Kick-off: floor track for an industrial robot

Integrators of machine-tending cells want one six-axis robot to serve several machine tools in a row. They need a floor-mounted linear track that carries the robot as a seventh axis. We plan 150 a year.

What it must do:
- Carry any robot up to 284 kg with 25 kg in its hand, at 2 m/s and 4 m/s², over at least 2.2 m of programmed travel. Duty is eight full-length moves a minute, two shifts.
- Return to a taught position within 0.1 mm, approached from the same side.
- If power fails at full speed, stop the carriage on the track.
- Bear a 100 kg person who steps onto its middle while the cell is stopped.

Limits:
- Everything on the track except the robot, moving parts included, stays within 4.3 x 1.2 m.
- The robot's foot is at most 500 mm above the floor.
- The track weighs at most 850 kg without robot and motor.
- Shop floors are up to 5 mm out of level. Expect chips and coolant mist.

What it must fit:
- Robot foot: four M12 on 276 x 236 mm, two 12 mm pins at (98, 78) and (-98, -78) from its middle.
- The customer's servo motor: 3 kW, 9.5 N m at 3,000 rpm, 28.5 N m peak, 13 N m brake; flange 120 mm square, pilot 110, four screws on a 130 circle, shaft 24.
- Moving lines: robot power 16 mm, robot signals 12, motor 13, encoder 9, earth 6, air hose 8. Where they flex, none may bend tighter than 7.5 times its diameter.

Service: one person greases it from beside the track without opening covers. A fitter can change the drive with the robot in place.

Works cost should stay under 12,000 euros without robot and motor. Processes and suppliers are open.

**Design reasoning**

**What moves, and what it takes to push it**

The robot and its load are 309 kg. I expect about 135 kg of carriage, drive and motor, and with the rotor's inertia I count 470 kg. At 4 m/s² that is 1.9 kN. I allow 0.5 kN for seals, chain and losses, so the drive must give 2.4 kN.

A ball screw is my first thought for 0.1 mm. Over about 3.3 m a 40 mm screw on simple end bearings whirls near 440 rpm, and with a 40 mm lead it would have to turn at 3,000. A toothed belt reaches the speed, but its cords stretch roughly 1 mm per metre at this force, so at the far end the carriage would swing by over 2 mm before it settles. A rack is as stiff at one end as at the other, so I take rack and pinion.

A helical pinion of module 3 with 28 teeth moves 280 mm a turn. 2 m/s is then 429 rpm, and the 3,000 rpm motor asks for 7:1. At 94 % efficiency the motor gives 9.5 x 7 x 0.94 / 0.0446 = 1.4 kN rated and 4.2 kN at peak. Eight full moves a minute come to about 0.73 kN root mean square. The gearbox is a bought hypoid unit for 200 N m; it sees 107 N m in normal acceleration and 187 at the motor's peak. Its right angle lets the motor lie level, just above the carriage.

**Keeping the pinion in mesh**

At peak the teeth push with 4.5 kN across the shaft. The gearbox's lower bearing sits 150 mm above them, and a 42 mm shaft on that overhang would bend 0.16 mm. So a steel quill hangs from the gearbox plate and holds a 6207 bearing just above the pinion. The overhang falls to 38.5 mm and the shaft's own bending to about 0.02 mm. With the bearings' give I expect 0.05, still to be tested. With the helix's thrust the bearing carries about 6.3 kN at peak and is rated 27.

Gearbox, quill, shaft and pinion form one unit on a slotted steel plate. A draw screw pulls it into mesh and four M10 clamp it. With these screws, the guard and the motor removed, it moves back 6.6 mm and lifts through a 104 mm hole in the carriage, with 0.8 mm to spare round the teeth. That is how the drive comes out with the robot in place.

**The frame**

A welded steel frame needs pads for rails and rack, stress relief, and milling over its full length. Extruded aluminium brings slots, screw ports and seats with it. 150 tracks use about 1,220 m a year of two sections, which pays for the dies, and the three ties are sawn from the plain beam's section. Mass points the same way: 180 x 120 x 8 steel tubes and a 40 mm steel carriage plate would add about 210 kg and break the 850 kg limit.

The beams are 120 x 170 mm and 3,500 long, on four cross plates 905 apart. If one beam takes all 4.4 kN of moving weight at mid-span, it sags 4,400 x 905³ / (48 x 69,000 x 27 million) = 0.04 mm. A beam 80 mm taller would put the robot's foot at 517 mm, over the limit.

Two size 25 rails carry six roller blocks of 27 kN. One rail lies against a shoulder on the drive beam and the racks against a rib on the same beam. Both are finished in one holding, so they run parallel. The second rail has no shoulder; it is tightened where the carriage leaves it.

The racks are six C45 segments, hobbed and induction-hardened, with only seat and back ground. Ground flanks would improve accuracy along the stroke, but the brief asks for return from one side, and the cost limit decides. A toothed gauge sets each 0.8 mm joint and dowels keep it.

Each cross plate stands on two hollow jack screws. A tie-down screw runs through each jack into a floor plate held by four bonded studs.

**A deck that passes through the carriage**

Bellows would keep chips off, but nobody can step on them. I use a fixed deck of 4 mm aluminium, 524 wide, with embossed tread. The carriage goes round it. Bars on the blocks reach out from under the deck's edges, 36 mm risers stand on them, and the 40 mm carriage plate bridges over. The deck's lip clears the bars by 3 mm and its tread clears the plate by 14. Sealed blocks, flush caps in the rails' holes and a steel strip over the rack deal with what gets past.

The deck fills the middle, so the cable chain runs in a trough outside the beam. The 16 mm cable needs a 120 mm radius; the chain has 125. It is cut to the stroke, so its lower run always lies on the trough's floor. The price is a loop that stands about 265 mm past the end plates at the far buffers. The cell's fence must leave that room.

**Stopping**

An inductive switch 520 mm before the buffers brings the axis down to 1 m/s, and another at 106 mm stops it. The motor's brake gives 13 x 7 / 0.0446 = 2 kN at the rack. If power fails at the first switch at 2 m/s, 940 J need 0.46 m. A brake that takes 50 ms to bite leaves about 80 J there, and about 120 J if power fails at the second switch at 1 m/s. Two buffers take 150 J. They can't stop a carriage driven into them at full speed, so switches and brake are part of the protection. But a switch can fail, so before release hydraulic shock absorbers must replace the buffers, sized for the full 940 J plus the motor's 4.2 kN over their stroke. With 75 mm of stroke that is 940 + 4,200 x 0.075 = 1,255 J. The stroke may use up the 286 mm of travel beyond the brief's 2.2 m. The switches, their cam and the chain's run have to be worked out for the new ends of travel, and the end plates and the robot's foot for the force.

**Building and greasing it**

Cross plates, beams and ties come first, then rails and racks, then blocks, bars and carriage plate. The deck is fed under the carriage afterwards. The drive is built on the bench and lowered in. Motor and robot go on last, at the customer's, where the trough's three feet are screwed down to the floor and locked once the track is level. Six nipples on top of the carriage feed the blocks, and a 125 ml cartridge feeds a felt gear in the rack.

**Check against the brief**

A stop from full speed after a switch has failed is missed: the model still has the rubber buffers instead of shock absorbers.

- Speed: met, 3,000 / 7 x 0.28 / 60 = 2 m/s.
- Acceleration: 2.4 kN needed and 4.2 available, but near 2 m/s this takes 16.3 N m at 3,000 rpm, which the motor's curve must show.
- Payload: to be tested; I haven't worked out the tipping moment of an outstretched robot. Blocks, screws and floor studs must be checked for it before release.
- Duty: met for the motor's heating, 0.73 kN against 1.4 rated. For two shifts, the life of rack, gearbox, blocks and chain has still to be worked out.
- Travel: to be checked once the shock absorbers are chosen. The rubber buffers allow 2,486 mm, and the absorbers must leave 2,200.
- Return within 0.1 mm: to be tested. The cross plates are the soft spot. With 2.2 kN a side, 128 mm inside the jacks, a freely bending plate sags about 0.4 mm under the rails; the ties reduce this. What sag and warming leave of the 0.1 mm has to be calculated with the ties in; if it is too little, the cross plates must be thicker.
- Power failure: not shown. The buffers suffice only if the brake, while slipping, gives (940 - 150) / 0.42 = 1.9 kN of its 2. Its delay is to be tested, and the motor's maker asked for its slipping torque and energy per stop; the shock absorbers must take what it leaves.
- Person on the deck: to be tested. In the middle 1 kN, spread over 300 mm, gives about 78 MPa against a yield of 193; on the very edge it would be 143. The trough is not a step, yet on the chain's side it lies just where a foot lands. On its rim, 288 mm out, 1 kN would put 1,000 x 288 / (80 x 8² / 6) = 338 MPa into a bracket that only hung from the beam, and its steel yields at 235. So a levelling foot stands under each bracket's outer end, 295 mm out. A step then puts at most 1,000 x 295 / 4 / 853 = 86 MPa into the bracket, and its screws carry no more than the 1 kN across them. The rim is of the same steel and only 15 mm wide; under a shoe 100 mm wide it sees 1,000 x 15 / (100 x 2.5² / 6) = 144 MPa, and the wall between two brackets 23.
- Space: met, 3,845 x 1,073 mm of 4,300 x 1,200, with the chain's loop.
- Foot height: met, 437 mm of 500.
- Mass: met, 730 kg of 850; 923 with a 180 kg robot and the motor.
- Floor out of level: met, each jack has 9.5 mm left above its lock nut, for 5.
- Robot foot, motor and lines: met, with M12 on 276 x 236 mm, pins at (98, 78) and (-98, -78), flange 120, pilot 110, circle 130, shaft 24, and bends of 125 mm against 120. Some robots' junction boxes cover two foot screws and must come off first.
- Greasing and drive change: met; the nipples lie open within 440 mm of the track's side, and the drive clears its hole by 0.8 mm.
- Chips and mist: to be tested.
- Cost: not costed; the sum against 12,000 euros is due before release. Shared extrusions, unground rack flanks and a mesh set by screw serve it.

design.py (build123d, millimetres) builds the pieces and their assembly, and ends with product, the parts list, where each made piece names the folder of its shop programs. Part 1 of 4:

FILE: design.py
"""Floor track for an industrial robot: a rack-driven carriage on two extruded beams, with the customer's six-axis robot on it."""

import functools
import math
from bisect import bisect
from itertools import accumulate, pairwise

from build123d import *


# x runs across the track toward the cable chain, y along it, z up.
SIDES = (-1, 1)

# Metric screws
PITCH = {4: 0.7, 5: 0.8, 6: 1, 8: 1.25, 10: 1.5, 12: 1.75, 16: 2}
TAP_DRILL = {4: 3.3, 5: 4.2, 6: 5, 8: 6.8, 10: 8.5, 12: 10.2, 16: 14, 24: 22}
CLEAR = {4: 4.5, 5: 5.5, 6: 6.6, 8: 9, 10: 11, 12: 13.5, 16: 17.5}
COUNTERBORE = {6: (11, 7), 8: (15, 9), 10: (18, 11), 16: (28, 18)}  # diameter, depth
SOCKET_HEAD = {4: (7, 3), 5: (8.5, 4), 6: (10, 5), 8: (13, 6), 10: (16, 8), 12: (18, 10), 16: (24, 14)}  # ISO 4762: diameter, key
BUTTON_HEAD = {4: (7.6, 2.2, 2.5), 5: (9.5, 2.75, 3), 6: (10.5, 3.3, 4)}  # ISO 7380: diameter, height, key
SUNK_HEAD = {5: (11.2, 3), 6: (13.44, 4)}  # ISO 10642: diameter, key
DRILL_ANGLE = 140
DOWEL_D, DOWEL_SEAT, DOWEL_VENT = 8, 15, 5  # a dowel stands in a stepped hole, and is driven out from below
SPOT = 2  # spot faces under the slot screws' heads
LEAD = 1  # lead-in chamfers
WASHER = {10: (10.5, 20, 2), 12: (13, 24, 2.5)}  # ISO 7089: bore, outside, thickness
TOOTHED = {6: (6.4, 11, 0.7), 10: (10.5, 18, 0.9)}  # DIN 6798 A: bore, outside, thickness
GRIND = 0.2  # stock on faces that are ground

# Beams
BEAM_L, BEAM_W, BEAM_H = 3500, 120, 170
BEAM_X, BEAM_Z = 250, 80  # centre line, underside
BEAM_TOP = BEAM_Z + BEAM_H
BEAM_WALL, BEAM_WEB, BEAM_CORNER = 10, 8, 2  # inner section
SLOT_W, SLOT_LIP, SLOT_DEEP, SLOT_ROOM = 10, 4.5, 13.5, 17  # slot 10 for T-slot nuts
SLOT_HEIGHTS = (30, 130)
RACK_SLOT, RAIL_SLOT, SPARE_SLOT = 40, -10, -42  # top slots, outward from the beam's centre
PORT_X, PORT_THREAD, PORT_TAP = 26, 16, 34  # screw ports, level with the side slots
LAND_W, LAND_H = 23, 1  # raised seats of rails and rack
SHOULDER_W, SHOULDER_H, RIB_W, RIB_H = 5, 5, 6, 12  # on the drive beam, the reference rail lies against the shoulder and the rack against the rib
LAND_STOCK = 1.5  # covers the extrusion's scatter and bow; seats, shoulder and rib are milled in one holding
BED_Z = BEAM_TOP + LAND_H
BOND_Y, BOND_UP = 20, 60  # the frame's earth screw, in the wall beside the trough
NUT_L, NUT_W, NUT_B, NUT_EDGE, NUT_NECK, NUT_RIB, NUT_END = 22, 15, 7.5, 5, 9.7, 1.8, 8  # T-slot nut, slot 10, M8
LOW_SLOT_Z, HIGH_SLOT_Z = (BEAM_Z + h for h in SLOT_HEIGHTS)
BEAM_OUT, BEAM_IN = BEAM_X + BEAM_W / 2, BEAM_X - BEAM_W / 2

# Feet and ties
STATION_PITCH = 905
STATIONS = [(k - 1.5) * STATION_PITCH for k in range(4)]
TIES = [(k - 1) * STATION_PITCH for k in range(3)]
TIE_L = 2 * BEAM_IN
ANGLE_LEG, ANGLE_T, ANGLE_L, ANGLE_HOLE = 60, 8, 140, 35  # tie brackets
ANGLE_Z = (LOW_SLOT_Z + HIGH_SLOT_Z) / 2
ANGLE_ZS = (LOW_SLOT_Z - ANGLE_Z, HIGH_SLOT_Z - ANGLE_Z)
CROSS_L, CROSS_W, CROSS_T, CROSS_CORNER = 850, 165, 20, 10
FOOT_W, FOOT_H, FOOT_PITCH, FOOT_SIDE_PITCH = 30, 45, 66, 66
CROSS_SEAT_W, CROSS_SINK = BEAM_W + 2 * FOOT_W + 2, 1  # both beams' seats are milled in one holding, so that the rails lie in one plane
CROSS_TOP = BEAM_Z + CROSS_SINK
FOOT_XS = [s * (BEAM_X + t * (BEAM_W + FOOT_W) / 2) for s in SIDES for t in SIDES]
FOOT_WAYS = [s * t for s in SIDES for t in SIDES]  # the side of each block that looks away from its beam
FOOT_HOLES = [k * FOOT_PITCH for k in (-1, 0, 1)]
FLOOR_L, FLOOR_W, FLOOR_T, FLOOR_CORNER = 160, 140, 20, 8
ANCHOR_D, ANCHOR_X, ANCHOR_Y = 18, 65, 55  # each plate floats 3 on four M12 studs that are bonded into the floor first; an open spanner reaches their nuts
JACK_X, JACK_D, JACK_PITCH, JACK_L, JACK_BORE = 368, 24, 2, 92, 15  # each jack floats 1.5 on its plate until it is tied down
JACK_HEX, JACK_HEAD, JACK_RELIEF_D, JACK_RELIEF_W, JACK_LEAD = 30, 13, 21, 5, 1.5
JACK_TOP = FLOOR_T + JACK_L + JACK_HEAD
LOCK_NUT_HEX, LOCK_NUT_H = 36, 21.5

# End plates and buffers
END_H, END_T = 305, 40
BUFFER_D, BUFFER_L, BUFFER_STUD, BUFFER_TAP, BUFFER_UP = 60, 36, 28, 32, 278

# Guides: size 25 profile rail, flanged roller block
RAIL_X = BEAM_X + RAIL_SLOT
RAIL_L, RAIL_W, RAIL_H, RAIL_WAIST, RAIL_PITCH, RAIL_SINK = BEAM_L - 4, 23, 22, 16.6, 30, 9  # a size 25 roller rail takes an M6 every 30
RAIL_HOLES = [(k - 57.5) * RAIL_PITCH for k in range(116)]
RAIL_CAP_T, RAIL_CAP_GRIP, RAIL_CAP_LEAD = 2.5, 0.05, 0.4  # caps close the rails' holes flush, so that the blocks' wipers seal
GUIDE_H, GUIDE_GAP, GUIDE_W, GUIDE_BODY, GUIDE_FLANGE, GUIDE_L, GUIDE_STEEL, GUIDE_PLAY = 36, 5.5, 70, 47, 14, 90, 62, 0.05
GUIDE_HOLES = [(a * 57 / 2, b * 45 / 2) for a in SIDES for b in SIDES]
GUIDE_PORT = (17, 18)  # grease port in the end cap: outward, up
GUIDE_NIPPLE = 5
STRIP_W, STRIP_T = 16, 8  # nut strips in the slots
RAIL_STRIP_L = 1736
RAIL_STRIP_HOLES = [(k - 28.5) * RAIL_PITCH for k in range(58)]
RAIL_STRIP_Y = len(RAIL_STRIP_HOLES) * RAIL_PITCH / 2

# Rack and pinion: module 3, helical, 10 mm from tooth to tooth; the flanks are hobbed and hardened, not ground
MODULE, PRESSURE_ANGLE, TOOTH_PITCH, BACKLASH = 3, 20, 10, 0.08
HELIX = math.degrees(math.acos(math.pi * MODULE / TOOTH_PITCH))
RACK_L, RACK_H, RACK_BACK, RACK_HOLE_X, RACK_SINK = 480, 29, 26, 17, 12.5  # back and holes from the pitch line
RACK_Y, RACK_HOLE_PITCH = 300, 120
RACK_HOLES = [(k - 1.5) * RACK_HOLE_PITCH for k in range(4)]
RACK_GAP, RACK_DOWELS, RACK_DOWEL_L = 0.8, (-210, 210), 35  # the segments don't butt: a toothed gauge sets each joint, and dowels keep it
RACK_YS = [RACK_Y + (k - 2.5) * RACK_L for k in range(6)]  # segments short enough for the mill
PAIR_YS = [RACK_Y + 2 * k * RACK_L for k in (-1, 0, 1)]  # a guard and a nut strip span two segments
RACK_SCREW_X = -BEAM_X - RACK_SLOT
PITCH_X = RACK_SCREW_X - RACK_HOLE_X
SHIM_W, SHIM_T, SHIM_L, SHIM_X, SHIM_Y = 20, 5, 2990, -1.5, 250  # the rack's fixing strip; SHIM_X: its middle from its holes
SHIM_END_HOLES = (-1220, -1160)
SHIM_HOLES = [*SHIM_END_HOLES, *(y + h for y in RACK_YS for h in RACK_HOLES)]
SHIM_DOWELS = [y + h for y in RACK_YS for h in RACK_DOWELS]
RACK_Z = BED_Z + SHIM_T
RAIL_EDGE, RACK_EDGE = RAIL_SLOT - RAIL_W / 2, RACK_SLOT + RACK_HOLE_X - RACK_BACK  # faces of shoulder and rib, outward from the beam's centre
DRIVE_SEATS = ((RAIL_EDGE, SHOULDER_W, SHOULDER_H), (RACK_EDGE, RIB_W, RIB_H))  # each seat's inner edge, and the width and height of what stands there
PLAIN_SEATS = ((RAIL_EDGE, 0, 0),)
RACK_GUARD_T, RACK_GUARD_L, RACK_GUARD_TAP = 1.5, 2 * RACK_L - 2, 8
RACK_TAPS = [s * RACK_HOLE_PITCH for s in SIDES]
RACK_GUARD_HOLES = [s * RACK_L / 2 + y for s in SIDES for y in RACK_TAPS]
RACK_STRIP_L, RACK_STRIP_HOLES = 2 * RACK_L - 20, [s * RACK_L / 2 + y for s in SIDES for y in RACK_HOLES]
PINION_TEETH, PINION_FACE, PINION_L, PINION_HUB, PINION_BORE = 28, 28, 44, 55, 32
PINION_NOSE, PINION_STEP, PINION_GRIP = 45, 3, 0.03  # its nose clamps the bearing's inner ring; it is shrunk on, so that the key takes no reversals
PINION_R = PINION_TEETH * TOOTH_PITCH / (2 * math.pi)
PINION_X, PINION_Y, PINION_Z = PITCH_X - PINION_R, -360, RACK_Z - 1
PARALLEL_KEY_B, PARALLEL_KEY_H, PARALLEL_KEY_L, PARALLEL_KEY_CHAMFER = 10, 8, 32, 0.5
KEY_SEAT, KEYWAY_TOP = 5, 19.3  # keyways to DIN 6885
SHAFT_COLLAR, SHAFT_TOP_D, SHAFT_L, SHAFT_GAP, SHAFT_FIT, SHAFT_TAP = 42, 35, 285, 1, 0.02, 24  # pinion shaft
BEARING, BEARING_RACES, BEARING_GRIP, SHAFT_FILLET = (35, 72, 17), (47, 61), 0.01, 1  # 6207 just above the pinion, on a k5 seat; clearance C3, as both rings are tight
BEARING_BAND = (0.002, 0.013)  # k5, over the bearing's nominal bore
QUILL_SEAT = BEARING[1] - 0.025  # N7, so that the outer ring doesn't creep under the reversing load
BEARING_Z = PINION_Z + PINION_L
CAP_D, CAP_T = 42, 5
FELT_TEETH, FELT_FACE, FELT_Y, FELT_AXLE, FELT_STEM, FELT_STUD = 16, 24, -280, 12, 18, 12  # felt gear
FELT_R = FELT_TEETH * TOOTH_PITCH / (2 * math.pi)
FELT_X, FELT_Z = PITCH_X - FELT_R, RACK_Z + 2.5

# Tread cover and its supports
COVER_W, COVER_L, COVER_T, COVER_LIP, COVER_BEND, COVER_Y, COVER_TOP = 524, 1615, 4, 18, 4, -45, 332
COVER_YS = [COVER_Y + s * COVER_L / 2 for s in SIDES]  # two sheets
TREAD_PITCH, TREAD_L, TREAD_W, TREAD_H = 42, 36, 4, 1  # the tread is embossed, and coarser than rolled plate
POST_X, POST_W, POST_SLOT, POST_LIP, POST_ROOM, POST_DEEP, POST_TAP = 125, 45, 8, 4, 14, 11, 28
BEARER_W, BEARER_WALL, BEARER_TOP, BEARER_L, BEARER_ACCESS = 45, 4, 10, 3200, 22  # bearers
BEARER_Z = COVER_TOP - COVER_T - BEARER_W
POST_L = BEARER_Z - CROSS_TOP
COVER_SCREWS = [(k - 1.5) * 504 for k in range(4)]
BEARER_TAPS = [centre + y - COVER_Y for centre in COVER_YS for y in COVER_SCREWS]
COVER_HOLE, BEARER_SINK = 8, 7
COVER_SECTION = [(s * (COVER_W - COVER_T) / 2, z) for s, z in ((-1, -COVER_LIP), (-1, -COVER_T / 2), (1, -COVER_T / 2), (1, -COVER_LIP))]

# Carriage
PLATE_W, PLATE_L, PLATE_T, PLATE_Y, PLATE_TOP = 830, 730, 40, -625, 387
PLATE_Z = PLATE_TOP - PLATE_T
BAR_T, BAR_IN, BAR_OUT, BAR_CORNER = 24, 200, 278, 12
BAR_Z = BED_Z + GUIDE_H
BAR_LIP_X, BAR_LIP_H = RAIL_X - GUIDE_W / 2, 4  # the blocks' reference sides lie against this lip
RISER_L, RISER_IN, RISER_OUT, RISER_PITCH = 118, 275, 388, 410
RISER_H = PLATE_Z - BAR_Z - BAR_T
BAR_Y = PLATE_Y - PLATE_L / 2 + (RISER_L + RISER_PITCH) / 2
GUIDE_YS = [k * RISER_PITCH / 2 for k in (-1, 0, 1)]
RISER_YS = [k * RISER_PITCH / 2 for k in SIDES]
RISER_SCREWS = [(x, s * 36) for x in (329, 375) for s in SIDES]
RISER_DOWELS = [(352, s * 36) for s in SIDES]
RELIEF_X, RELIEF_W, RELIEF_H = 296, 36, 5  # clears the rack guard's screws
TUBE_X, TUBE_AHEAD, TUBE_HOLE = 268, 75, 8  # grease tubes pass the bar beside the cover's edge
GUIDE_WAYS = (1, 1, -1)  # the end of each block that has the grease port
BAR_GUIDE_HOLES = [(RAIL_X + x, centre + y) for centre in GUIDE_YS for x, y in GUIDE_HOLES]
BAR_TUBE_HOLES = [(TUBE_X, y + way * TUBE_AHEAD) for y, way in zip(GUIDE_YS, GUIDE_WAYS)]
DRIVE_HOLE_D, DRIVE_HOLE_X, DRIVE_BACK = 104, -354.5, 6.6  # the drive is lowered so far out of mesh
ROBOT_X, ROBOT_Y, ROBOT_BOLT_X, ROBOT_BOLT_Y = -30, -705, 138, 118
PAD_W, PAD_H, PAD_TAP = 145, 50, 28
PAD_SCREWS = [(57, 57), (-55, 57), (57, -55), (28, 28)]  # from the pad's middle, toward its outer corner
PAD_DOWELS = [(-33, 57), (57, -33)]
PAD_PIN, PIN_D, PIN_L, PIN_FIT, PIN_SLOT = (-40, -40), 12, 24, 0.02, 2  # pins in two opposite pads locate the robot, by a hole and a slot in its base
PLATE_TAP = {4: 10, 6: 14, 8: 18, 10: 24}
ROBOT_Z = PLATE_TOP + PAD_H

# Drive
SEAT_W, SEAT_L, SEAT_T, SEAT_X, SEAT_BORE = 138, 198, 20, 6, 80  # gearbox plate; SEAT_X: its middle from the pinion's axis
SEAT_SCREWS = [(a * 38, b * 82) for a in SIDES for b in SIDES]
QUILL_D, QUILL_FLANGE, QUILL_T, QUILL_CIRCLE, QUILL_SINK = 86, 116, 10, 102, 0.2  # holds the pinion's bearing in line with the gearbox's pilot
QUILL_SCREWS = [(QUILL_CIRCLE / 2 * math.cos(a), QUILL_CIRCLE / 2 * math.sin(a)) for a in (math.radians(30 + 60 * k) for k in range(6))]
SEAT_TRAVEL, SEAT_TAP, DRAW_Y = 5, 20, -74
DRAW_W, DRAW_L, DRAW_GAP, DRAW_PITCH = 20, 46, 14, 28  # sets the mesh
DRAW_X = PINION_X + SEAT_X + SEAT_W / 2 + DRAW_GAP + DRAW_W / 2
DRAW_SCREWS = [(DRAW_X, PINION_Y + DRAW_Y + s * DRAW_PITCH / 2) for s in SIDES]
GEAR_RATIO, GEAR_Z = 7, PLATE_TOP + SEAT_T
QUILL_LIP, QUILL_LIP_D, QUILL_ROOM = 3, 66, 74
QUILL_L = GEAR_Z - BEARING_Z + QUILL_LIP
GEAR_W, GEAR_L, GEAR_H, GEAR_FLANGE, GEAR_NOTCH, GEAR_PILOT = 120, 132, 106, 10, 27, 5
GEAR_SCREWS = [(a * 48, b * 54) for a in SIDES for b in SIDES]
GEAR_HOLLOW, GEAR_INPUT_Y, GEAR_INPUT_Z = 44, 18, 53  # hollow shaft; hypoid offset and height of the input
GEAR_NECK, GEAR_NECK_W, GEAR_RING, GEAR_BELL_D, GEAR_FACE, GEAR_FACE_T = 102, 96, 14, 88, 222, 14
GEAR_PAD, GEAR_PLUG_AT, GEAR_PLUG_HEX, GEAR_PLUG_H = (56, 11), (48, -8), 13, 5
DISC_D, DISC_H, DISC_CIRCLE, DISC_GAP, DISC_GRIP = 72, 22, 57, 4, 0.06  # the shrink disc draws the hollow shaft in to a press fit
GEAR_WHEEL, GEAR_BEARING, GEAR_INPUT_BEARING = (88, 16), (GEAR_HOLLOW, 72, 15), (25, 52, 18)
COUPLING_D, COUPLING_L, COUPLING_SLIT, COUPLING_HUB, COUPLING_ACCESS = 50, 60, 2, 28, 14
COUPLING_SCREW = (5, -17.5, GEAR_FACE - 24)  # its seat, about the input axis
MOTOR_W, MOTOR_L, MOTOR_PILOT, MOTOR_CIRCLE, MOTOR_SHAFT, MOTOR_SHAFT_L, MOTOR_FLANGE = 120, 230, 110, 130, 24, 50, 12  # the customer's motor
MOTOR_SPIGOT, MOTOR_ROTOR, MOTOR_PLUGS, PLUG_UP, PLUG_L = 3, (60, 120), (165, 205), 20, 46
MOTOR_AT = (PINION_X + GEAR_FACE, PINION_Y + GEAR_INPUT_Y, GEAR_Z + GEAR_INPUT_Z)
MOTOR_SCREWS = [(a * MOTOR_CIRCLE / math.sqrt(8), b * MOTOR_CIRCLE / math.sqrt(8)) for a in SIDES for b in SIDES]
GUARD_X, GUARD_L, GUARD_H, GUARD_T, GUARD_TOP, GUARD_WING, GUARD_Y = -412, 180, 104, 3, 32, 24, -368
GUARD_RELIEF = 2 * GUARD_T + 2
GUARD_NOTCH_X, GUARD_NOTCH_L = 13, 76  # its flange clears the quill
GUARD_SCREWS = [(20, s * 56) for s in SIDES]
GUARD_UPRIGHT = [(GUARD_T / 2, -GUARD_H), (GUARD_T / 2, -GUARD_T / 2), (GUARD_TOP, -GUARD_T / 2)]
GUARD_PLAN = [(x, s * (GUARD_L - GUARD_T) / 2) for x, s in ((GUARD_WING, -1), (GUARD_T / 2, -1), (GUARD_T / 2, 1), (GUARD_WING, 1))]

# Cable chain, trough and driver
CHAIN_X, CHAIN_W, CHAIN_H, CHAIN_R, CHAIN_MOVING_Y = 488, 175, 44, 125, -128
CHAIN_CHEEK, CHAIN_PIN, CHAIN_PLAY, CHAIN_LID, CHAIN_BAR_W = 5, 16, 0.2, 3, 22
CHAIN_STOP = 0.1  # play of the stops that keep it from bending backward
CHAIN_END_L, CHAIN_END_T, CHAIN_SCREW_X, CHAIN_SCREW_Y, CHAIN_GRIP = 78, 6, 68, -50, 10  # end brackets, from their pins
# The chain is cut to the stroke, so that its lower run never leaves the trough; its loop reaches the far end only when the carriage does
CHAIN_LOW, CHAIN_TURN, CHAIN_HIGH = 8, 6, 16  # links in the lower run, hinges in the bend, links in the upper run
CHAIN_LINKS = CHAIN_LOW + CHAIN_TURN - 1 + CHAIN_HIGH
CHAIN_ANGLE = 180 / CHAIN_TURN
CHAIN_PITCH = 2 * CHAIN_R * math.tan(math.radians(CHAIN_ANGLE / 2))
CHAIN_FIXED_Y = CHAIN_MOVING_Y + (CHAIN_HIGH - CHAIN_LOW) * CHAIN_PITCH
CABLES = {"earth": (-56, 6), "air": (-42, 8), "motor": (-22, 13), "encoder": (0, 9), "robot signals": (22, 12), "robot power": (48, 16)}  # place across the chain, diameter
DIVIDER_T = 2  # every second link keeps the cables apart, so that none climbs over the next
DIVIDER_XS = [(a + d / 2 + b - e / 2) / 2 for (a, d), (b, e) in pairwise(CABLES.values())]
LANES = dict(zip(CABLES, (-416, -428, -442, -455, -467, -482)))  # where each crosses the carriage
COMB_XS, COMB_Y, COMB_L, COMB_T, COMB_H, COMB_FOOT, COMB_SOLE = (225, 0), -451, 92, 10, 42, 24, 5  # strain reliefs on the carriage
COMB_HOLES = [(17, s * 30) for s in SIDES]
COMB_SCREWS = [(at + x, COMB_Y + y) for at in COMB_XS for x, y in COMB_HOLES]
PLATE_EARTHS = [(x, LANES["earth"]) for x in (150, -40)]  # the earth wire ends on the carriage, and a second one goes on to the robot
DRIVER_T, DRIVER_CORNER = 6, 8
DRIVER_OUTLINE = [(333, -395), (412, -395), (582, -235), (582, -150), (394, -150), (333, -262)]
DRIVER_TAPS = [(CHAIN_X + s * CHAIN_SCREW_X, CHAIN_MOVING_Y + CHAIN_SCREW_Y) for s in SIDES]
DRIVER_SCREWS = [(x, y) for x in (350, 385) for y in (-378, -318)]
CHAIN_TOP = PLATE_TOP + DRIVER_T + CHAIN_H / 2  # middle of the upper run
CHAIN_BOTTOM = CHAIN_TOP - 2 * CHAIN_R
TROUGH_FLOOR = CHAIN_BOTTOM - CHAIN_H / 2
TROUGH_W, TROUGH_H, TROUGH_T, TROUGH_LIP, TROUGH_L, TROUGH_Y = 190, 141, 2.5, 15, 1740, 960
TROUGH_Z = TROUGH_FLOOR - TROUGH_T
TROUGH_SECTION = [(s * x, z) for s in SIDES for x, z in [((TROUGH_W - TROUGH_T) / 2, TROUGH_T / 2), ((TROUGH_W - TROUGH_T) / 2, TROUGH_H - TROUGH_T / 2), (TROUGH_W / 2 + TROUGH_LIP, TROUGH_H - TROUGH_T / 2)][::s]]
TONGUE_W, TONGUE_OUT, TONGUE_L, TONGUE_R, TONGUE_ANGLE = 178, 100, 22, 25, 45  # the floor runs on past the walls to carry the chain up to the far buffers, and its end is rolled down
ARM_YS, ARM_W, ARM_T, ARM_DROP, ARM_PITCH, ARM_SCREW_X = (180, 940, 1700), 80, 8, 52, 46, 40  # trough brackets
ARM_BEND = 12
PROP_X, PROP_D, PROP_L, PROP_PLATE, PROP_PLATE_H, PROP_EDGE, PROP_NUT_H = 605, 12, 162, 40, 12, 18, 10.8  # levelling feet carry the brackets' outer ends, so that the trough bears a step
ARM_SECTION = [(ARM_T / 2, -ARM_DROP), (ARM_T / 2, -ARM_T / 2), (PROP_X + PROP_EDGE - BEAM_OUT, -ARM_T / 2)]
PANEL_W, PANEL_H, PANEL_FOOT, PANEL_T, PANEL_Y = 170, 135, 76, 2.5, 120  # connector plate
PANEL_SECTION = [(PANEL_T / 2, PANEL_H), (PANEL_T / 2, PANEL_T / 2), (PANEL_FOOT, PANEL_T / 2)]
SOCKET_L, SOCKET_BACK, SOCKET_NUT_H = 22, 48, 5
SOCKETS = {"motor": ((-36, 30), 25, 30), "encoder": ((-34, 72), 20, 24)}  # round connectors M23 and M17: place, thread, nut across flats
MULTIPOLES = {"robot signals": ((10, 68), 83), "robot power": ((58, 68), 103)}  # rectangular connectors of sizes 10 B and 16 B: place, pitch of their screws
MULTI_W, MULTI_ACROSS, MULTI_FLANGE, MULTI_FRONT, MULTI_SHELL, MULTI_BACK = 43, 32, 4, 28, 52, 72
MULTI_WINDOW_W, MULTI_MARGIN = 35, 17  # the cut-out is so much shorter than the screws' pitch
MULTI_SCREWS = [(x + a * MULTI_ACROSS / 2, z + b * pitch / 2) for (x, z), pitch in MULTIPOLES.values() for a in SIDES for b in SIDES]
EARTH_AT, BOND_AT, AIR_AT, PANEL_PLAY = (-68, 88), (-68, 58), (-34, 112), 0.5  # earth studs for the carriage and for the frame
AIR_D, AIR_HEX, AIR_NUT_H, AIR_BORE = 16, 19, 4, 6  # bulkhead union M16 x 1
LUG_W, LUG_T, LUG_L, LUG_BARREL, M6_NUT_H = 10, 1.7, 18, (5.5, 8), 5.2
LUG_OUT = PANEL_T + TOOTHED[6][2] + M6_NUT_H + LUG_T  # the earth lug lies between two nuts
PANEL_HOLES = [*((at, size + PANEL_PLAY) for at, size, _ in SOCKETS.values()), (EARTH_AT, CLEAR[6]), (BOND_AT, CLEAR[6]), (AIR_AT, AIR_D + PANEL_PLAY)]
TROUGH_SINK_HOLE, ARM_SINK = 7, 6.5
TROUGH_SINKS = [(s * ARM_SCREW_X, y - TROUGH_Y) for y in ARM_YS[1:] for s in SIDES]  # flush, where the chain lies down
TROUGH_HOLES = [(s * x, y - TROUGH_Y) for x, y in ((ARM_SCREW_X, ARM_YS[0]), (CHAIN_SCREW_X, CHAIN_FIXED_Y + CHAIN_SCREW_Y)) for s in SIDES]

# Switches
SWITCH_D, SWITCH_L, SWITCH_GAP, SWITCH_X = 12, 90, 2, 327
CAM_L, CAM_W, CAM_H, CAM_RAMP, CAM_LOW, CAM_PITCH = 556, 20, 12, 8, 4, 40  # its flat keeps the switches tripped until the buffers are crushed
CAM_OUTLINE = [(s * y, z) for s in SIDES for y, z in [(CAM_L / 2 - CAM_RAMP, -CAM_H), (CAM_L / 2, -CAM_LOW), (CAM_L / 2, 0)][::s]]
CAM_Y = 72  # its middle from the bar's, so that all of it lies under the plate
CAM_SCREWS = [RISER_YS[0] + CAM_PITCH / 2, *(RISER_YS[1] + s * CAM_PITCH / 2 for s in SIDES)]
CAM_HOLES = [y - CAM_Y for y in CAM_SCREWS]
HOLDER_W, HOLDER_L, HOLDER_H, HOLDER_PITCH = 30, 64, 30, 42
HUB_L, HUB_W, HUB_H, HUB_PITCH, HUB_Y = 130, 18, 30, 110, -120  # distribution box for the switches
HUB_PORTS, HUB_PLUG = [(k - 1.5) * 26 for k in range(4)], 14
LEAD_D, KEEPER_W, KEEPER_L, KEEPER_OUT, KEEPER_FOOT = 4, 18, 12, 9, 3  # tie blocks hold the switches' leads to the beam's slot
KEEPER_YS = (-1250, -1030, -800, -570, -290, 50, 330, 610, 890, 1230)  # clear of the feet and the holders

# Lubrication
MANIFOLD_L, MANIFOLD_W, MANIFOLD_H, MANIFOLD_AT, MANIFOLD_TAP = 126, 22, 30, (228, -355), 8  # it leaves room to draw the motor out
MANIFOLD_PORTS = [(k - 2.5) * 16 for k in range(6)]
MANIFOLD_SCREWS = [s * 54 for s in SIDES]
MANIFOLD_FIXINGS = [(MANIFOLD_AT[0] + x, MANIFOLD_AT[1]) for x in MANIFOLD_SCREWS]
FITTING_L, FITTING_UP, TUBE_BEND, TUBE_Z = 16, 14, 14, PLATE_Z - 5  # the fittings lie on top of the plate, where a hand reaches them
NIPPLES = [(MANIFOLD_AT[0] + x, MANIFOLD_AT[1]) for x in MANIFOLD_PORTS]
TUBE_DROPS = [(x, y - MANIFOLD_W / 2 - FITTING_L - TUBE_BEND) for x, y in NIPPLES]  # where the tubes go down through the plate
POT_X, POT_Y, POT_UP, POT_D, POT_L = 180, -312, 38, 56, 125  # rack lubricator and its bracket
POT_THREAD, POT_THREAD_PITCH, POT_DRILL, POT_STUB, POT_TAP, POT_DEEP = 13.157, 1.337, 11.8, 10, 13, 24  # G 1/4
POT_BLOCK_W, POT_BLOCK_L, POT_BLOCK_H, POT_PITCH = 30, 56, 56, 38
POT_CUP, POT_RING, POT_PORT = 70, 16, -8
POT_SCREWS = [(POT_X, POT_Y + s * POT_PITCH / 2) for s in SIDES]
CLIP_D, CLIP_W, CLIP_T, CLIP_HOLE, CLIP_SCREW, CLIP_END = 4, 10, 1.2, 4.4, 10, 15  # P-clips keep the long tubes off the cover
CLIP_Z = PLATE_Z - CLIP_T - CLIP_D / 2
TUBES = [(side, centre, way) for side in SIDES for centre, way in zip(GUIDE_YS, GUIDE_WAYS)]
TUBE_HOLE_YS = [BAR_Y + side * (centre + way * TUBE_AHEAD) for side, centre, way in TUBES]
TUBE_TURNS = [hole + (2 * TUBE_BEND if side < 0 else 2 * TUBE_BEND + 2 * (TUBE_X - x)) for (side, *_), hole, (x, _) in zip(TUBES, TUBE_HOLE_YS, TUBE_DROPS)]  # where each leaves its lane
CLIPS = [*(((TUBE_DROPS[k][0], TUBE_TURNS[k] + CLIP_W), (TUBES[k][0], 0)) for k in range(4)), ((ROBOT_X, FELT_Y), (0, -1))]  # place on the tube, and the way to the screw
FELT_NECK, FELT_HEAD, FELT_FLATS, FELT_BORE, FELT_OUTLET, M8_NUT_H = 9, 16, 15, 4, 3, 6.8  # a nut locks the axle with its grease port toward the tube
FELT_TOP = PLATE_Z - FELT_Z - FELT_NECK
FELT_PORT = (FELT_FLATS / 2, 0, FELT_TOP - FELT_HEAD / 2)
CLIP_SCREWS = [(x + CLIP_SCREW * a, y + CLIP_SCREW * b) for (x, y), (a, b) in CLIPS]

# Grease nipple DIN 71412 A
GREASE_NIPPLE_D = 6  # thread, major diameter
GREASE_NIPPLE_DEEP = 5.5  # length of the thread
GREASE_NIPPLE_AF = 7  # hexagon, across flats
GREASE_NIPPLE_BODY = 3  # height of the hexagon
GREASE_NIPPLE_ANGLE = 0  # the head's lean from the thread's axis
GREASE_NIPPLE_Z = 3  # height at which the head's axis leaves the thread's
GREASE_NIPPLE_OUT = 0  # along the head's axis to its foot
GREASE_NIPPLE_HEAD = 6.5  # diameter of the head's bead, which the coupler grips

TRAVEL = [-BEAM_L / 2 + BUFFER_L - (PLATE_Y - PLATE_L / 2), BEAM_L / 2 - BUFFER_L - (PLATE_Y + PLATE_L / 2)]
STROKE = 2486
OVERRUN = (TRAVEL[1] - TRAVEL[0] - STROKE) / 2
SLOW_ZONE = 520
SWITCH_YS = [BAR_Y + CAM_Y + end + way * (CAM_L / 2 - CAM_RAMP - ahead) for end, way in zip(TRAVEL, SIDES) for ahead in (OVERRUN, SLOW_ZONE)[::-way]]  # limit, slow-down and home, slow-down, limit
TICK = 0.1

# The customer's robot, from the middle of its base; it faces +x
BASE_R, BASE_H, BASE_SEAM, BASE_FOOT, BASE_LUG, ROBOT_WALL = 160, 220, 194, 14, 36, 9
SHOULDER_X, SHOULDER_Z, UPPER_ARM, FOREARM_UP, FOREARM, FLANGE_OUT, FOREARM_TILT = 150, 410, 620, 118, 655, 95, 5
BOX_TILT, BOX_AT = 31, (-310, 0, 30)  # junction box: lean, lower outer edge
BOX_PARTS = [(0, 20, 150, 0, 155, 120), (70, -140, 24, 30, 172, 112), (22, -104, -52, 56, 160, 52)]  # face, y from and to, height from and to, depth
BOX_GLAND, BOX_LATCH = (48, -78, 58), (54, 107, 24, 5)  # the pivot of the plug's latch: place, diameter, height
BOX_PLUG, BOX_PLUGS = 14, [(25, 45, 12), (25, 90, 16), (60, 70, 26), (75, 125, 30)]  # earth, air, signals, power
A1_SEAT, A2_SEAT, A3_SEAT, SHOULDER_FACE, ELBOW_FACE, MOTOR_DROP = 332, 8, -14, -84, -96, 20
TURRET_ROWS = [(286, -130, 134, -130, 130, 2), (325, -111, 160, -111, 111, 2), (370, -88, 195, -90, 88, 2.2), (420, -10, 218, -68, 62, 2.6), (460, 40, 214, -62, 46, 3), (488, 108, 184, -56, 24, 3)]
ARM_ROWS = [(-88, -88, 88, -250, -112, 3.6), (60, -83, 83, -254, -112, 3.6), (180, -70, 70, -266, -116, 3.4), (310, -63, 63, -274, -122, 3.4), (440, -63, 58, -260, -120, 3.4), (560, -71, 65, -234, -110, 3.6), (699, -75, 71, -222, -106, 3.6)]
ARM_BOW = [(-176, -100), (-247, 310), (-155, 710)]  # the outer face, as (y, z)
ARM_ROOM = [(100, -205, -130, -58, 58, 3), (310, -218, -136, -48, 48, 3), (520, -186, -126, -54, 54, 3)]
ARM_ENDS = [(0, SHOULDER_FACE, 84, 64, -172), (UPPER_ARM, ELBOW_FACE, 68, 56, -160)]  # height, joint face, boss radius, recess radius and floor
ARM_GROOVE = (22, 18)  # radius, depth
ARM_CLAMP_Z, ARM_CLAMP_PADS, ARM_CLAMP_HOLE_X = 318, [(29, 84, 14), (42, 36, 34)], 42  # T-shaped pads for a cable clamp: place across, height, width
ARM_STOP = (-48, 513, 18, -104)  # pin below the elbow: place, diameter, end
TURRET_WEDGE, TURRET_WEDGE_Y = [(-10, 378), (32, 378), (11, 332)], -104  # cast bosses on the turret's side
TURRET_PAD, TURRET_PAD_SIZE = (-16, -126, 305), (20, 46, 24)
TURRET_HOLES, TURRET_PIN, TURRET_BOSS = [(10, 238), (10, 255)], (238, 20, 212), (140, -45, 30, 516)  # pin at the back: height, diameter, reach; boss on the shoulder: place, diameter, top
FOREARM_PAD, FOREARM_BOSS, FOREARM_BOSS_H, HOOD_BOSS = (5, 70, 110), (110, 32), 60, (88, 90, 36, -134)  # pad and boss on top; boss on the hood: place, diameter, end
FOREARM_ROWS = [(-94, -118, 118, -43, 43, 6), (-30, -116, 116, -46, 45, 4.5), (90, -90, 90, -50, 48, 3), (215, -56, 56, -54, 52, 2.1), (305, -63, 63, -66, 60, 2), (385, -69, 69, -72, 66, 2), (432, -68, 68, -70, 67, 2)]
COLLAR = [(431, 62), (446, 62), (446, 67), (468, 66), (468, 58), (474, 58)]  # the seal ring of axis 4, as (x, radius)
HOOD_ROWS = [(-76, -104, -20, 20, 104, 3), (-30, -130, -20, 20, 122, 3.4), (30, -132, -20, 30, 120, 3.4), (80, -126, -20, 54, 108, 3.4), (116, -120, -26, 60, 102, 3)]
FORK_ROWS = [(474.5, -62, 62, -62, 62, 2), (530, -66, 66, -57, 59, 2.4), (600, -70, 70, -52, 55, 3), (708, -64, 64, -50, 50, 3)]
BIG_MOTOR, SMALL_MOTOR, WRIST_MOTOR_PITCH = (100, 140), (76, 186), 79  # width, length
BIG_REDUCER, SMALL_REDUCER = (88, 64, 60), (68, 50, 50)  # case radius, output radius, length
FORK_GAP, WRIST_R, WRIST_PIN, MOTOR_PIN, TOOL_D = 38, 42, 20, 9, 50
RUN = 0.5  # gap between the robot's links

LOW = (Align.CENTER, Align.CENTER, Align.MIN)
HIGH = (Align.CENTER, Align.CENTER, Align.MAX)


# ---------------------------------------------------------------- features that several pieces share

def turned(outline):
    """A solid of revolution about z from (radius, z) corners."""
    with BuildPart() as p:
        with BuildSketch(Plane.XZ):
            Polygon(*outline, align=None)
        revolve(axis=Axis.Z)
    return p.part


def drilled_depth(size, depth):
    """How deep the full diameter of the tap drill goes under a blind thread."""
    return depth + 3 * PITCH[size]


def blind_hole(d, depth):
    """The room that a drill leaves, downward from z = 0."""
    point = d / 2 / math.tan(math.radians(DRILL_ANGLE / 2))
    return turned([(0, 0), (d / 2, 0), (d / 2, -depth), (0, -depth - point)])


def blind_thread(size, depth):
    """The room of a tapped blind hole, downward from z = 0."""
    with BuildPart() as p:
        add(blind_hole(TAP_DRILL[size], drilled_depth(size, depth)))
        Cylinder(size / 2, depth, align=HIGH)
    return p.part


def screw_hole(size, through, sink=None):
    """The room of a counterbored clearance hole, downward from z = 0."""
    d, deep = COUNTERBORE[size][0], sink or COUNTERBORE[size][1]
    return turned([(0, 0), (d / 2, 0), (d / 2, -deep), (CLEAR[size] / 2, -deep), (CLEAR[size] / 2, -through), (0, -through)])


def dowel_seat(through, d=DOWEL_D):
    """The room of a dowel's stepped hole, downward from z = 0."""
    with BuildPart() as p:
        add(blind_hole(d, DOWEL_SEAT + LEAD))
        Cylinder(DOWEL_VENT / 2, through, align=HIGH)
    return p.part


def facing(at, way):
    """A place whose z points the given way."""
    return Plane(at, z_dir=way).location


def bent_strip(points, thickness, radius):
    """The section of bent sheet: points run along its middle, and each corner has the given inside radius."""
    with BuildLine() as middle:
        FilletPolyline(*points, radius=radius + thickness / 2)
    with BuildSketch() as s:
        trace(middle.line, line_width=thickness)
    return s.sketch


def slab(width, length, height, corner=0):
    """A plate on z = 0 with its corners cut off."""
    with BuildPart() as p:
        with BuildSketch() as outline:
            Rectangle(width, length)
            if corner:
                chamfer(outline.vertices(), corner)
        extrude(amount=height)
    return p.part


def t_slot(opening, lip, room, deep):
    """A T-slot's section, opening toward +y at the origin."""
    with BuildSketch() as s:
        Rectangle(opening, 2 * lip)
        with Locations((0, -lip)):
            Rectangle(room, deep - lip, align=(Align.CENTER, Align.MAX))
    return s.sketch


def drilled_flat(width, thickness, length, d, places):
    """A flat bar along y on z = 0, with a row of holes."""
    with BuildPart() as p:
        Box(width, length, thickness, align=LOW)
        with Locations(*[(0, y, thickness) for y in places]):
            Hole(d / 2, thickness)
    return p.part


# ---------------------------------------------------------------- frame

@functools.cache
def beam_section(seats, stock):
    """x outward, y up from the underside; stock: what the extrusion has on its seats and shoulders."""
    top_wall = SLOT_DEEP + BEAM_WALL / 2
    ports = [(s * PORT_X, h) for s in SIDES for h in SLOT_HEIGHTS]
    with BuildSketch() as room:
        with Locations((0, BEAM_WALL)):
            Rectangle(BEAM_W - 2 * BEAM_WALL, BEAM_H - BEAM_WALL - top_wall, align=(Align.CENTER, Align.MIN))
        with Locations(*[(0, h) for h in (*SLOT_HEIGHTS, sum(SLOT_HEIGHTS) / 2)]):
            Rectangle(BEAM_W, BEAM_WEB, mode=Mode.SUBTRACT)
        with Locations(*[(s * BEAM_W / 2, h) for s in SIDES for h in SLOT_HEIGHTS]):
            RectangleRounded(2 * top_wall, SLOT_ROOM + BEAM_WALL, BEAM_CORNER, mode=Mode.SUBTRACT)
        with Locations(*ports):
            Circle(TAP_DRILL[PORT_THREAD] / 2 + BEAM_WALL / 2 + 1, mode=Mode.SUBTRACT)
        with Locations(*[(s * (PORT_X + BEAM_W / 2) / 2, h) for s in SIDES for h in SLOT_HEIGHTS]):
            Rectangle(BEAM_W / 2 - PORT_X, 2 * BEAM_WEB, mode=Mode.SUBTRACT)
    with BuildSketch() as s:
        RectangleRounded(BEAM_W, BEAM_H, BEAM_CORNER, align=(Align.CENTER, Align.MIN))
        for edge, width, height in seats:
            with Locations((edge, BEAM_H)):
                Rectangle(LAND_W, LAND_H + stock, align=Align.MIN)
            if width:
                with Locations((edge - width, BEAM_H)):
                    Rectangle(width + stock, height, align=Align.MIN)
        add(room.sketch, mode=Mode.SUBTRACT)
        with Locations(*ports):
            Circle(TAP_DRILL[PORT_THREAD] / 2, mode=Mode.SUBTRACT)
        with Locations(*[Location((x, BEAM_H), 0) for x in (RACK_SLOT, RAIL_SLOT, SPARE_SLOT)], *[Location((side * BEAM_W / 2, h), -90 * side) for side in SIDES for h in SLOT_HEIGHTS]):
            add(t_slot(SLOT_W, SLOT_LIP, SLOT_ROOM, SLOT_DEEP), mode=Mode.SUBTRACT)
    return s.sketch


def finished_beam(seats):
    with BuildPart() as p:
        extrude(Plane.XZ * beam_section(seats, 0), BEAM_L / 2, both=True)
        with Locations(*[facing((s * PORT_X, end * BEAM_L / 2, h), (0, end, 0)) for s in SIDES for h in SLOT_HEIGHTS for end in SIDES]):
            Cylinder(PORT_THREAD / 2, PORT_TAP, align=HIGH, mode=Mode.SUBTRACT)
    return p.part


def make_drive_beam():
    """It locates the reference rail and the rack."""
    return finished_beam(DRIVE_SEATS)


def make_beam():
    """It has no shoulder: the carriage sets the second rail parallel."""
    with BuildPart() as p:
        add(finished_beam(PLAIN_SEATS))
        with Locations(facing((BEAM_W / 2, BOND_Y, BOND_UP), (1, 0, 0))):
            Hole(6 / 2, BEAM_WALL)
    return p.part


def make_tie():
    with BuildPart() as p:
        extrude(Plane.XZ * beam_section(PLAIN_SEATS, LAND_STOCK), TIE_L / 2, both=True)
    return p.part


def make_tie_bracket():
    with BuildPart() as p:
        with BuildSketch():
            Rectangle(ANGLE_LEG, ANGLE_T, align=Align.MIN)
            Rectangle(ANGLE_T, ANGLE_LEG, align=Align.MIN)
        extrude(amount=ANGLE_L / 2, both=True)
        for z in ANGLE_ZS:
            with Locations(facing((ANGLE_HOLE, ANGLE_T, z), (0, 1, 0)), facing((ANGLE_T, ANGLE_HOLE, z), (1, 0, 0))):
                Hole(CLEAR[8] / 2, ANGLE_T)
    return p.part


def make_cross_plate():
    with BuildPart() as p:
        add(slab(CROSS_L, CROSS_W, CROSS_T, CROSS_CORNER))
        with Locations(*[(s * BEAM_X, 0, CROSS_T) for s in SIDES]):
            Box(CROSS_SEAT_W, CROSS_W, CROSS_SINK, align=HIGH, mode=Mode.SUBTRACT)
        with Locations(*[(x, y, CROSS_T) for x in FOOT_XS for y in FOOT_HOLES]):
            Hole(10 / 2)
        with Locations(*[(s * JACK_X, 0, CROSS_T) for s in SIDES]):
            Hole(JACK_D / 2)
        with Locations(*[(s * POST_X, 0, CROSS_T) for s in SIDES]):
            Hole(CLEAR[12] / 2)
    return p.part


def make_foot_block():
    with BuildPart() as p:
        Box(FOOT_W, CROSS_W, FOOT_H, align=LOW)
        with Locations(*[(0, y, FOOT_H) for y in FOOT_HOLES]):
            add(screw_hole(10, FOOT_H), mode=Mode.SUBTRACT)
        with Locations(*[facing((FOOT_W / 2, s * FOOT_SIDE_PITCH / 2, SLOT_HEIGHTS[0]), (1, 0, 0)) for s in SIDES]):
            add(screw_hole(8, FOOT_W, SPOT), mode=Mode.SUBTRACT)
    return p.part


def make_floor_plate():
    with BuildPart() as p:
        add(slab(FLOOR_L, FLOOR_W, FLOOR_T, FLOOR_CORNER))
        with Locations((0, 0, FLOOR_T)):
            Hole(12 / 2)
            with GridLocations(2 * ANCHOR_X, 2 * ANCHOR_Y, 2, 2):
                Hole(ANCHOR_D / 2)
    return p.part


def make_levelling_screw():
    """A hollow jack screw: it bears on the floor plate, and a screw through its bore ties it down."""
    r, neck = JACK_D / 2, JACK_L - JACK_RELIEF_W
    with BuildPart() as p:
        add(turned([(0, 0), (r - JACK_LEAD, 0), (r, JACK_LEAD), (r, neck), (JACK_RELIEF_D / 2, neck), (JACK_RELIEF_D / 2, JACK_L), (0, JACK_L)]))
        with BuildSketch(Plane.XY.offset(JACK_L)):
            RegularPolygon(JACK_HEX / 2, 6, major_radius=False)
        extrude(amount=JACK_HEAD)
        Cylinder(JACK_BORE / 2, JACK_L + JACK_HEAD, align=LOW, mode=Mode.SUBTRACT)
    return p.part


def make_end_plate():
    """Its inner face lies on y = 0."""
    with BuildPart() as p:
        Box(BEAM_W, END_T, END_H, align=(Align.CENTER, Align.MIN, Align.MIN))
        with Locations(*[facing((s * PORT_X, END_T, h), (0, 1, 0)) for s in SIDES for h in SLOT_HEIGHTS]):
            add(screw_hole(PORT_THREAD, END_T), mode=Mode.SUBTRACT)
        with Locations(facing((0, 0, BUFFER_UP), (0, -1, 0))):
            Hole(TAP_DRILL[10] / 2, END_T)
            Cylinder(10 / 2, BUFFER_TAP, align=HIGH, mode=Mode.SUBTRACT)
    return p.part


def make_rail_nut_strip():
    return drilled_flat(STRIP_W, STRIP_T, RAIL_STRIP_L, 6, RAIL_STRIP_HOLES)


def make_rack_nut_strip():
    return drilled_flat(STRIP_W, STRIP_T, RACK_STRIP_L, 8, RACK_STRIP_HOLES)


def make_rack_strip():
    with BuildPart() as p:
        with Locations((SHIM_X, 0)):
            Box(SHIM_W, SHIM_L, SHIM_T, align=LOW)
        for d, places in ((CLEAR[8], SHIM_HOLES), (DOWEL_D, SHIM_DOWELS)):
            with Locations(*[(0, y - SHIM_Y, SHIM_T) for y in places]):
                Hole(d / 2, SHIM_T)
    return p.part

def make_rack():
    """The pitch plane is x = 0 and the teeth point to -x; the ends run along the helix through the middle of a gap."""
    slope = math.tan(math.radians(PRESSURE_ANGLE)) / math.cos(math.radians(HELIX))
    lean = RACK_H / 2 * math.tan(math.radians(HELIX))
    root, half, end = 1.25 * MODULE, TOOTH_PITCH / 4, (RACK_L - RACK_GAP) / 2
    flanks = [(x, k * TOOTH_PITCH - RACK_L / 2 + lean + s * (half - x * slope)) for k in range(round(RACK_L / TOOTH_PITCH) + 1) for s, x in ((-1, -MODULE), (-1, root), (1, root), (1, -MODULE))]
    with BuildPart() as p:
        with BuildSketch() as section:
            Polygon((root, lean - end), (RACK_BACK, lean - end), (RACK_BACK, lean + end), (root, lean + end), *flanks[-3:1:-1], align=None)
        extrude(section.sketch, amount=math.hypot(RACK_H, 2 * lean), dir=(0, -2 * lean, RACK_H))
        with Locations(*[(RACK_HOLE_X, y, RACK_H) for y in RACK_HOLES]):
            add(screw_hole(8, RACK_H, RACK_SINK), mode=Mode.SUBTRACT)
        with Locations(*[(RACK_HOLE_X, y, RACK_H) for y in RACK_TAPS]):
            add(blind_thread(4, RACK_GUARD_TAP), mode=Mode.SUBTRACT)
        with Locations(*[(RACK_HOLE_X, y, RACK_H) for y in RACK_DOWELS]):
            Hole(DOWEL_D / 2, RACK_H)
    return p.part


def make_rack_guard():
    with BuildPart() as p:
        with BuildSketch():
            with Locations((RACK_BACK, 0)):
                Rectangle(RACK_BACK + MODULE, RACK_GUARD_L, align=(Align.MAX, Align.CENTER))
            with Locations(*[(RACK_HOLE_X, y) for y in RACK_GUARD_HOLES]):
                Circle(CLEAR[4] / 2, mode=Mode.SUBTRACT)
        extrude(amount=RACK_GUARD_T)
    return p.part


def post_section():
    with BuildSketch() as s:
        RectangleRounded(POST_W, POST_W, BEAM_CORNER)
        Circle(TAP_DRILL[12] / 2, mode=Mode.SUBTRACT)
        with PolarLocations(POST_W / 2, 4):
            add(t_slot(POST_SLOT, POST_LIP, POST_ROOM, POST_DEEP), rotation=-90, mode=Mode.SUBTRACT)
    return s.sketch


def make_post():
    with BuildPart() as p:
        extrude(post_section(), POST_L)
        with Locations((0, 0, POST_TAP / 2), (0, 0, POST_L - POST_TAP / 2)):
            Cylinder(12 / 2, POST_TAP, mode=Mode.SUBTRACT)
    return p.part


def bearer_section():
    """A square hollow section; its top wall is thick enough for the cover's threads."""
    with BuildSketch() as s:
        Rectangle(BEARER_W, BEARER_W, align=(Align.CENTER, Align.MIN))
        with Locations((0, BEARER_WALL)):
            RectangleRounded(BEARER_W - 2 * BEARER_WALL, BEARER_W - BEARER_WALL - BEARER_TOP, BEAM_CORNER, align=(Align.CENTER, Align.MIN), mode=Mode.SUBTRACT)
    return s.sketch


def make_bearer():
    with BuildPart() as p:
        extrude(Plane.XZ * bearer_section(), BEARER_L / 2, both=True)
        with Locations(*[(0, y - COVER_Y, BEARER_W) for y in STATIONS]):
            CounterBoreHole(CLEAR[12] / 2, BEARER_ACCESS / 2, BEARER_TOP + BEARER_WALL)
        with Locations(*[(0, y, BEARER_W) for y in BEARER_TAPS]):
            CounterSinkHole(6 / 2, BEARER_SINK / 2, BEARER_TOP, 90)
    return p.part


def tread_marks():
    """The tread's herringbone, as (x, y, angle), clear of the screws."""
    across, along = int(COVER_W // TREAD_PITCH) - 1, int(COVER_L // TREAD_PITCH)
    marks = [((i - (across - 1) / 2) * TREAD_PITCH, (j - (along - 1) / 2) * TREAD_PITCH, 45 if (i + j) % 2 else -45) for i in range(across) for j in range(along)]
    return [m for m in marks if all(math.dist((abs(m[0]), m[1]), (POST_X, y)) > TREAD_L / 2 + SUNK_HEAD[6][0] for y in COVER_SCREWS)]


def make_tread_cover():
    """Its top lies on z = 0."""
    with BuildPart() as p:
        extrude(Plane.XZ * bent_strip(COVER_SECTION, COVER_T, COVER_BEND), COVER_L / 2, both=True)
        with Locations(*[(s * POST_X, y) for s in SIDES for y in COVER_SCREWS]):
            CounterSinkHole(COVER_HOLE / 2, SUNK_HEAD[6][0] / 2, COVER_T, 90)
        with BuildPart(mode=Mode.PRIVATE) as rib:
            with BuildSketch():
                Rectangle(TREAD_L + 2 * TREAD_H, TREAD_W + 2 * TREAD_H)
            extrude(amount=TREAD_H, taper=45)
        for z, mode in ((0, Mode.ADD), (-COVER_T, Mode.SUBTRACT)):
            with Locations(*[Location((x, y, z), (0, 0, turn)) for x, y, turn in tread_marks()]):
                add(rib.part, clean=False, mode=mode)
    return p.part


def make_trough():
    corner, down = Vector(TROUGH_L / 2 + TONGUE_OUT, TROUGH_T / 2), Vector(TONGUE_L, 0).rotate(Axis.Z, -TONGUE_ANGLE)
    with BuildPart() as p:
        extrude(Plane.XZ * bent_strip(TROUGH_SECTION, TROUGH_T, TROUGH_T), TROUGH_L / 2, both=True)
        extrude(Plane.YZ * bent_strip([corner - (TONGUE_OUT, 0), corner, corner + down], TROUGH_T, TONGUE_R), TONGUE_W / 2, both=True)
        with Locations(*TROUGH_HOLES):
            Hole(CLEAR[6] / 2, TROUGH_T)
        with Locations(*[(x, y, TROUGH_T) for x, y in TROUGH_SINKS]):
            CounterSinkHole(TROUGH_SINK_HOLE / 2, SUNK_HEAD[5][0] / 2, TROUGH_T, 90)
    return p.part


def make_trough_bracket():
    """The beam's side is x = 0, the trough lies on z = 0."""
    with BuildPart() as p:
        extrude(Plane.XZ * bent_strip(ARM_SECTION, ARM_T, ARM_BEND), ARM_W / 2, both=True)
        with Locations(*[(CHAIN_X - BEAM_OUT + s * ARM_SCREW_X, 0) for s in SIDES]):
            CounterSinkHole(5 / 2, ARM_SINK / 2, ARM_T, 90)
        with Locations((PROP_X - BEAM_OUT, 0)):
            Hole(PROP_D / 2, ARM_T)
        with Locations(*[facing((0, s * ARM_PITCH / 2, LOW_SLOT_Z - TROUGH_Z), (1, 0, 0)) for s in SIDES]):
            Hole(CLEAR[8] / 2, ARM_T)
    return p.part


def make_connector_plate():
    """Its front is y = 0, and it stands on z = 0."""
    with BuildPart() as p:
        extrude(Plane.YZ * bent_strip(PANEL_SECTION, PANEL_T, PANEL_T), PANEL_W / 2, both=True)
        with Locations(*[(s * ARM_SCREW_X, ARM_YS[0] - PANEL_Y) for s in SIDES]):
            Hole(CLEAR[5] / 2, PANEL_T)
        for (x, z), d in [*PANEL_HOLES, *((at, 4) for at in MULTI_SCREWS)]:
            with Locations(facing((x, 0, z), (0, 1, 0))):
                Hole(d / 2, PANEL_T)
        for (x, z), pitch in MULTIPOLES.values():
            with Locations((x, PANEL_T / 2, z)):
                Box(MULTI_WINDOW_W, PANEL_T, pitch - MULTI_MARGIN, mode=Mode.SUBTRACT)
    return p.part


def make_switch_holder():
    """The beam's side is x = 0, its slot z = 0."""
    with BuildPart() as p:
        Box(HOLDER_W, HOLDER_L, HOLDER_H, align=(Align.MIN, Align.CENTER, Align.CENTER))
        with Locations((SWITCH_X - BEAM_OUT, 0)):
            Hole(SWITCH_D / 2)
        with Locations(*[facing((HOLDER_W, s * HOLDER_PITCH / 2, 0), (1, 0, 0)) for s in SIDES]):
            add(screw_hole(8, HOLDER_W, SPOT), mode=Mode.SUBTRACT)
    return p.part


# ---------------------------------------------------------------- carriage

def bar_outline():
    lugs = [(x, s * (RISER_PITCH / 2 + t * RISER_L / 2)) for s in SIDES for t, x in ((1, BAR_IN), (1, RISER_OUT), (-1, RISER_OUT), (-1, BAR_OUT))[::-s]]
    with BuildSketch() as s:
        Polygon(*lugs, align=None)
        fillet([v for v in s.vertices() if math.isclose(v.X, BAR_OUT)], BAR_CORNER)
    return s.sketch


def make_block_bar():
    """x counts from the track's middle."""
    with BuildPart() as p:
        extrude(bar_outline(), BAR_T)
        with Locations((BAR_IN, 0)):
            Box(BAR_LIP_X - BAR_IN, RISER_PITCH + RISER_L, BAR_LIP_H, align=(Align.MIN, Align.CENTER, Align.MAX))
        with Locations(*[(x, y, BAR_T) for x, y in BAR_GUIDE_HOLES]):
            add(screw_hole(8, BAR_T), mode=Mode.SUBTRACT)
        with Locations(*BAR_TUBE_HOLES):
            Hole(TUBE_HOLE / 2)
        with Locations(*[(0, y) for y in RISER_YS]):
            with Locations(*RISER_SCREWS):
                Hole(10 / 2)
            with Locations(*[(x, y, BAR_T) for x, y in RISER_DOWELS]):
                add(dowel_seat(BAR_T), mode=Mode.SUBTRACT)
            with Locations((RELIEF_X, 0)):
                Box(RELIEF_W, RISER_PITCH, RELIEF_H, align=LOW, mode=Mode.SUBTRACT)
        with Locations(*[facing((SWITCH_X, y, 0), (0, 0, -1)) for y in CAM_SCREWS]):
            add(blind_thread(6, PLATE_TAP[6]), mode=Mode.SUBTRACT)
    return p.part


def make_riser():
    """x counts from the track's middle."""
    with BuildPart() as p:
        with Locations((RISER_IN, 0)):
            Box(RISER_OUT - RISER_IN, RISER_L, RISER_H, align=(Align.MIN, Align.CENTER, Align.MIN))
        with Locations(*RISER_SCREWS):
            Hole(CLEAR[10] / 2)
        with Locations(*RISER_DOWELS):
            Hole(DOWEL_D / 2)
    return p.part


def pad_centres():
    """Each pad's middle and its turn, so that its outer corner points away from the robot."""
    return [(ROBOT_X + a * ROBOT_BOLT_X, ROBOT_Y + b * ROBOT_BOLT_Y, turn) for a, b, turn in ((1, 1, 0), (-1, 1, 90), (-1, -1, 180), (1, -1, 270))]


def on_pads(places):
    return [tuple((Location((x, y), turn) * Pos(*at)).position)[:2] for x, y, turn in pad_centres() for at in places]


def on_risers(places):
    return [(s * x, BAR_Y + centre + y) for s in SIDES for centre in RISER_YS for x, y in places]


def plate_threads():
    """The carriage plate's tapped holes in the track's x and y, by (side, size)."""
    return {
        (1, 10): on_pads(PAD_SCREWS) + [(PINION_X + x, PINION_Y + y) for x, y in SEAT_SCREWS],
        (1, 8): DRIVER_SCREWS,
        (1, 6): DRAW_SCREWS + MANIFOLD_FIXINGS + POT_SCREWS + COMB_SCREWS + PLATE_EARTHS,
        (-1, 8): [(FELT_X, FELT_Y)],
        (-1, 6): [(GUARD_X + x, GUARD_Y + y) for x, y in GUARD_SCREWS],
        (-1, 4): CLIP_SCREWS,
    }


def make_carriage_plate():
    with BuildPart() as p:
        Box(PLATE_W, PLATE_L, PLATE_T, align=LOW)
        with Locations((0, -PLATE_Y, PLATE_T)):
            with Locations((DRIVE_HOLE_X, PINION_Y)):
                Hole(DRIVE_HOLE_D / 2, PLATE_T)
            with Locations(*on_risers(RISER_SCREWS)):
                add(screw_hole(10, PLATE_T), mode=Mode.SUBTRACT)
            with Locations(*on_risers(RISER_DOWELS)):
                Hole(DOWEL_D / 2, PLATE_T)
            with Locations(*on_pads(PAD_DOWELS)):
                add(dowel_seat(PLATE_T), mode=Mode.SUBTRACT)
            with Locations(*TUBE_DROPS):
                Hole(TUBE_HOLE / 2, PLATE_T)
        for (side, size), places in plate_threads().items():
            with Locations(*[facing((x, y - PLATE_Y, PLATE_T * (side > 0)), (0, 0, side)) for x, y in places]):
                add(blind_thread(size, PLATE_TAP[size]), mode=Mode.SUBTRACT)
    return p.part


def make_robot_pad():
    with BuildPart() as p:
        Box(PAD_W, PAD_W, PAD_H, align=LOW)
        with Locations((0, 0, PAD_H)):
            add(blind_thread(12, PAD_TAP), mode=Mode.SUBTRACT)
            with Locations(*PAD_SCREWS):
                add(screw_hole(10, PAD_H), mode=Mode.SUBTRACT)
            with Locations(*PAD_DOWELS):
                Hole(DOWEL_D / 2, PAD_H)
            with Locations(PAD_PIN):
                add(dowel_seat(PAD_H, PIN_D), mode=Mode.SUBTRACT)
    return p.part
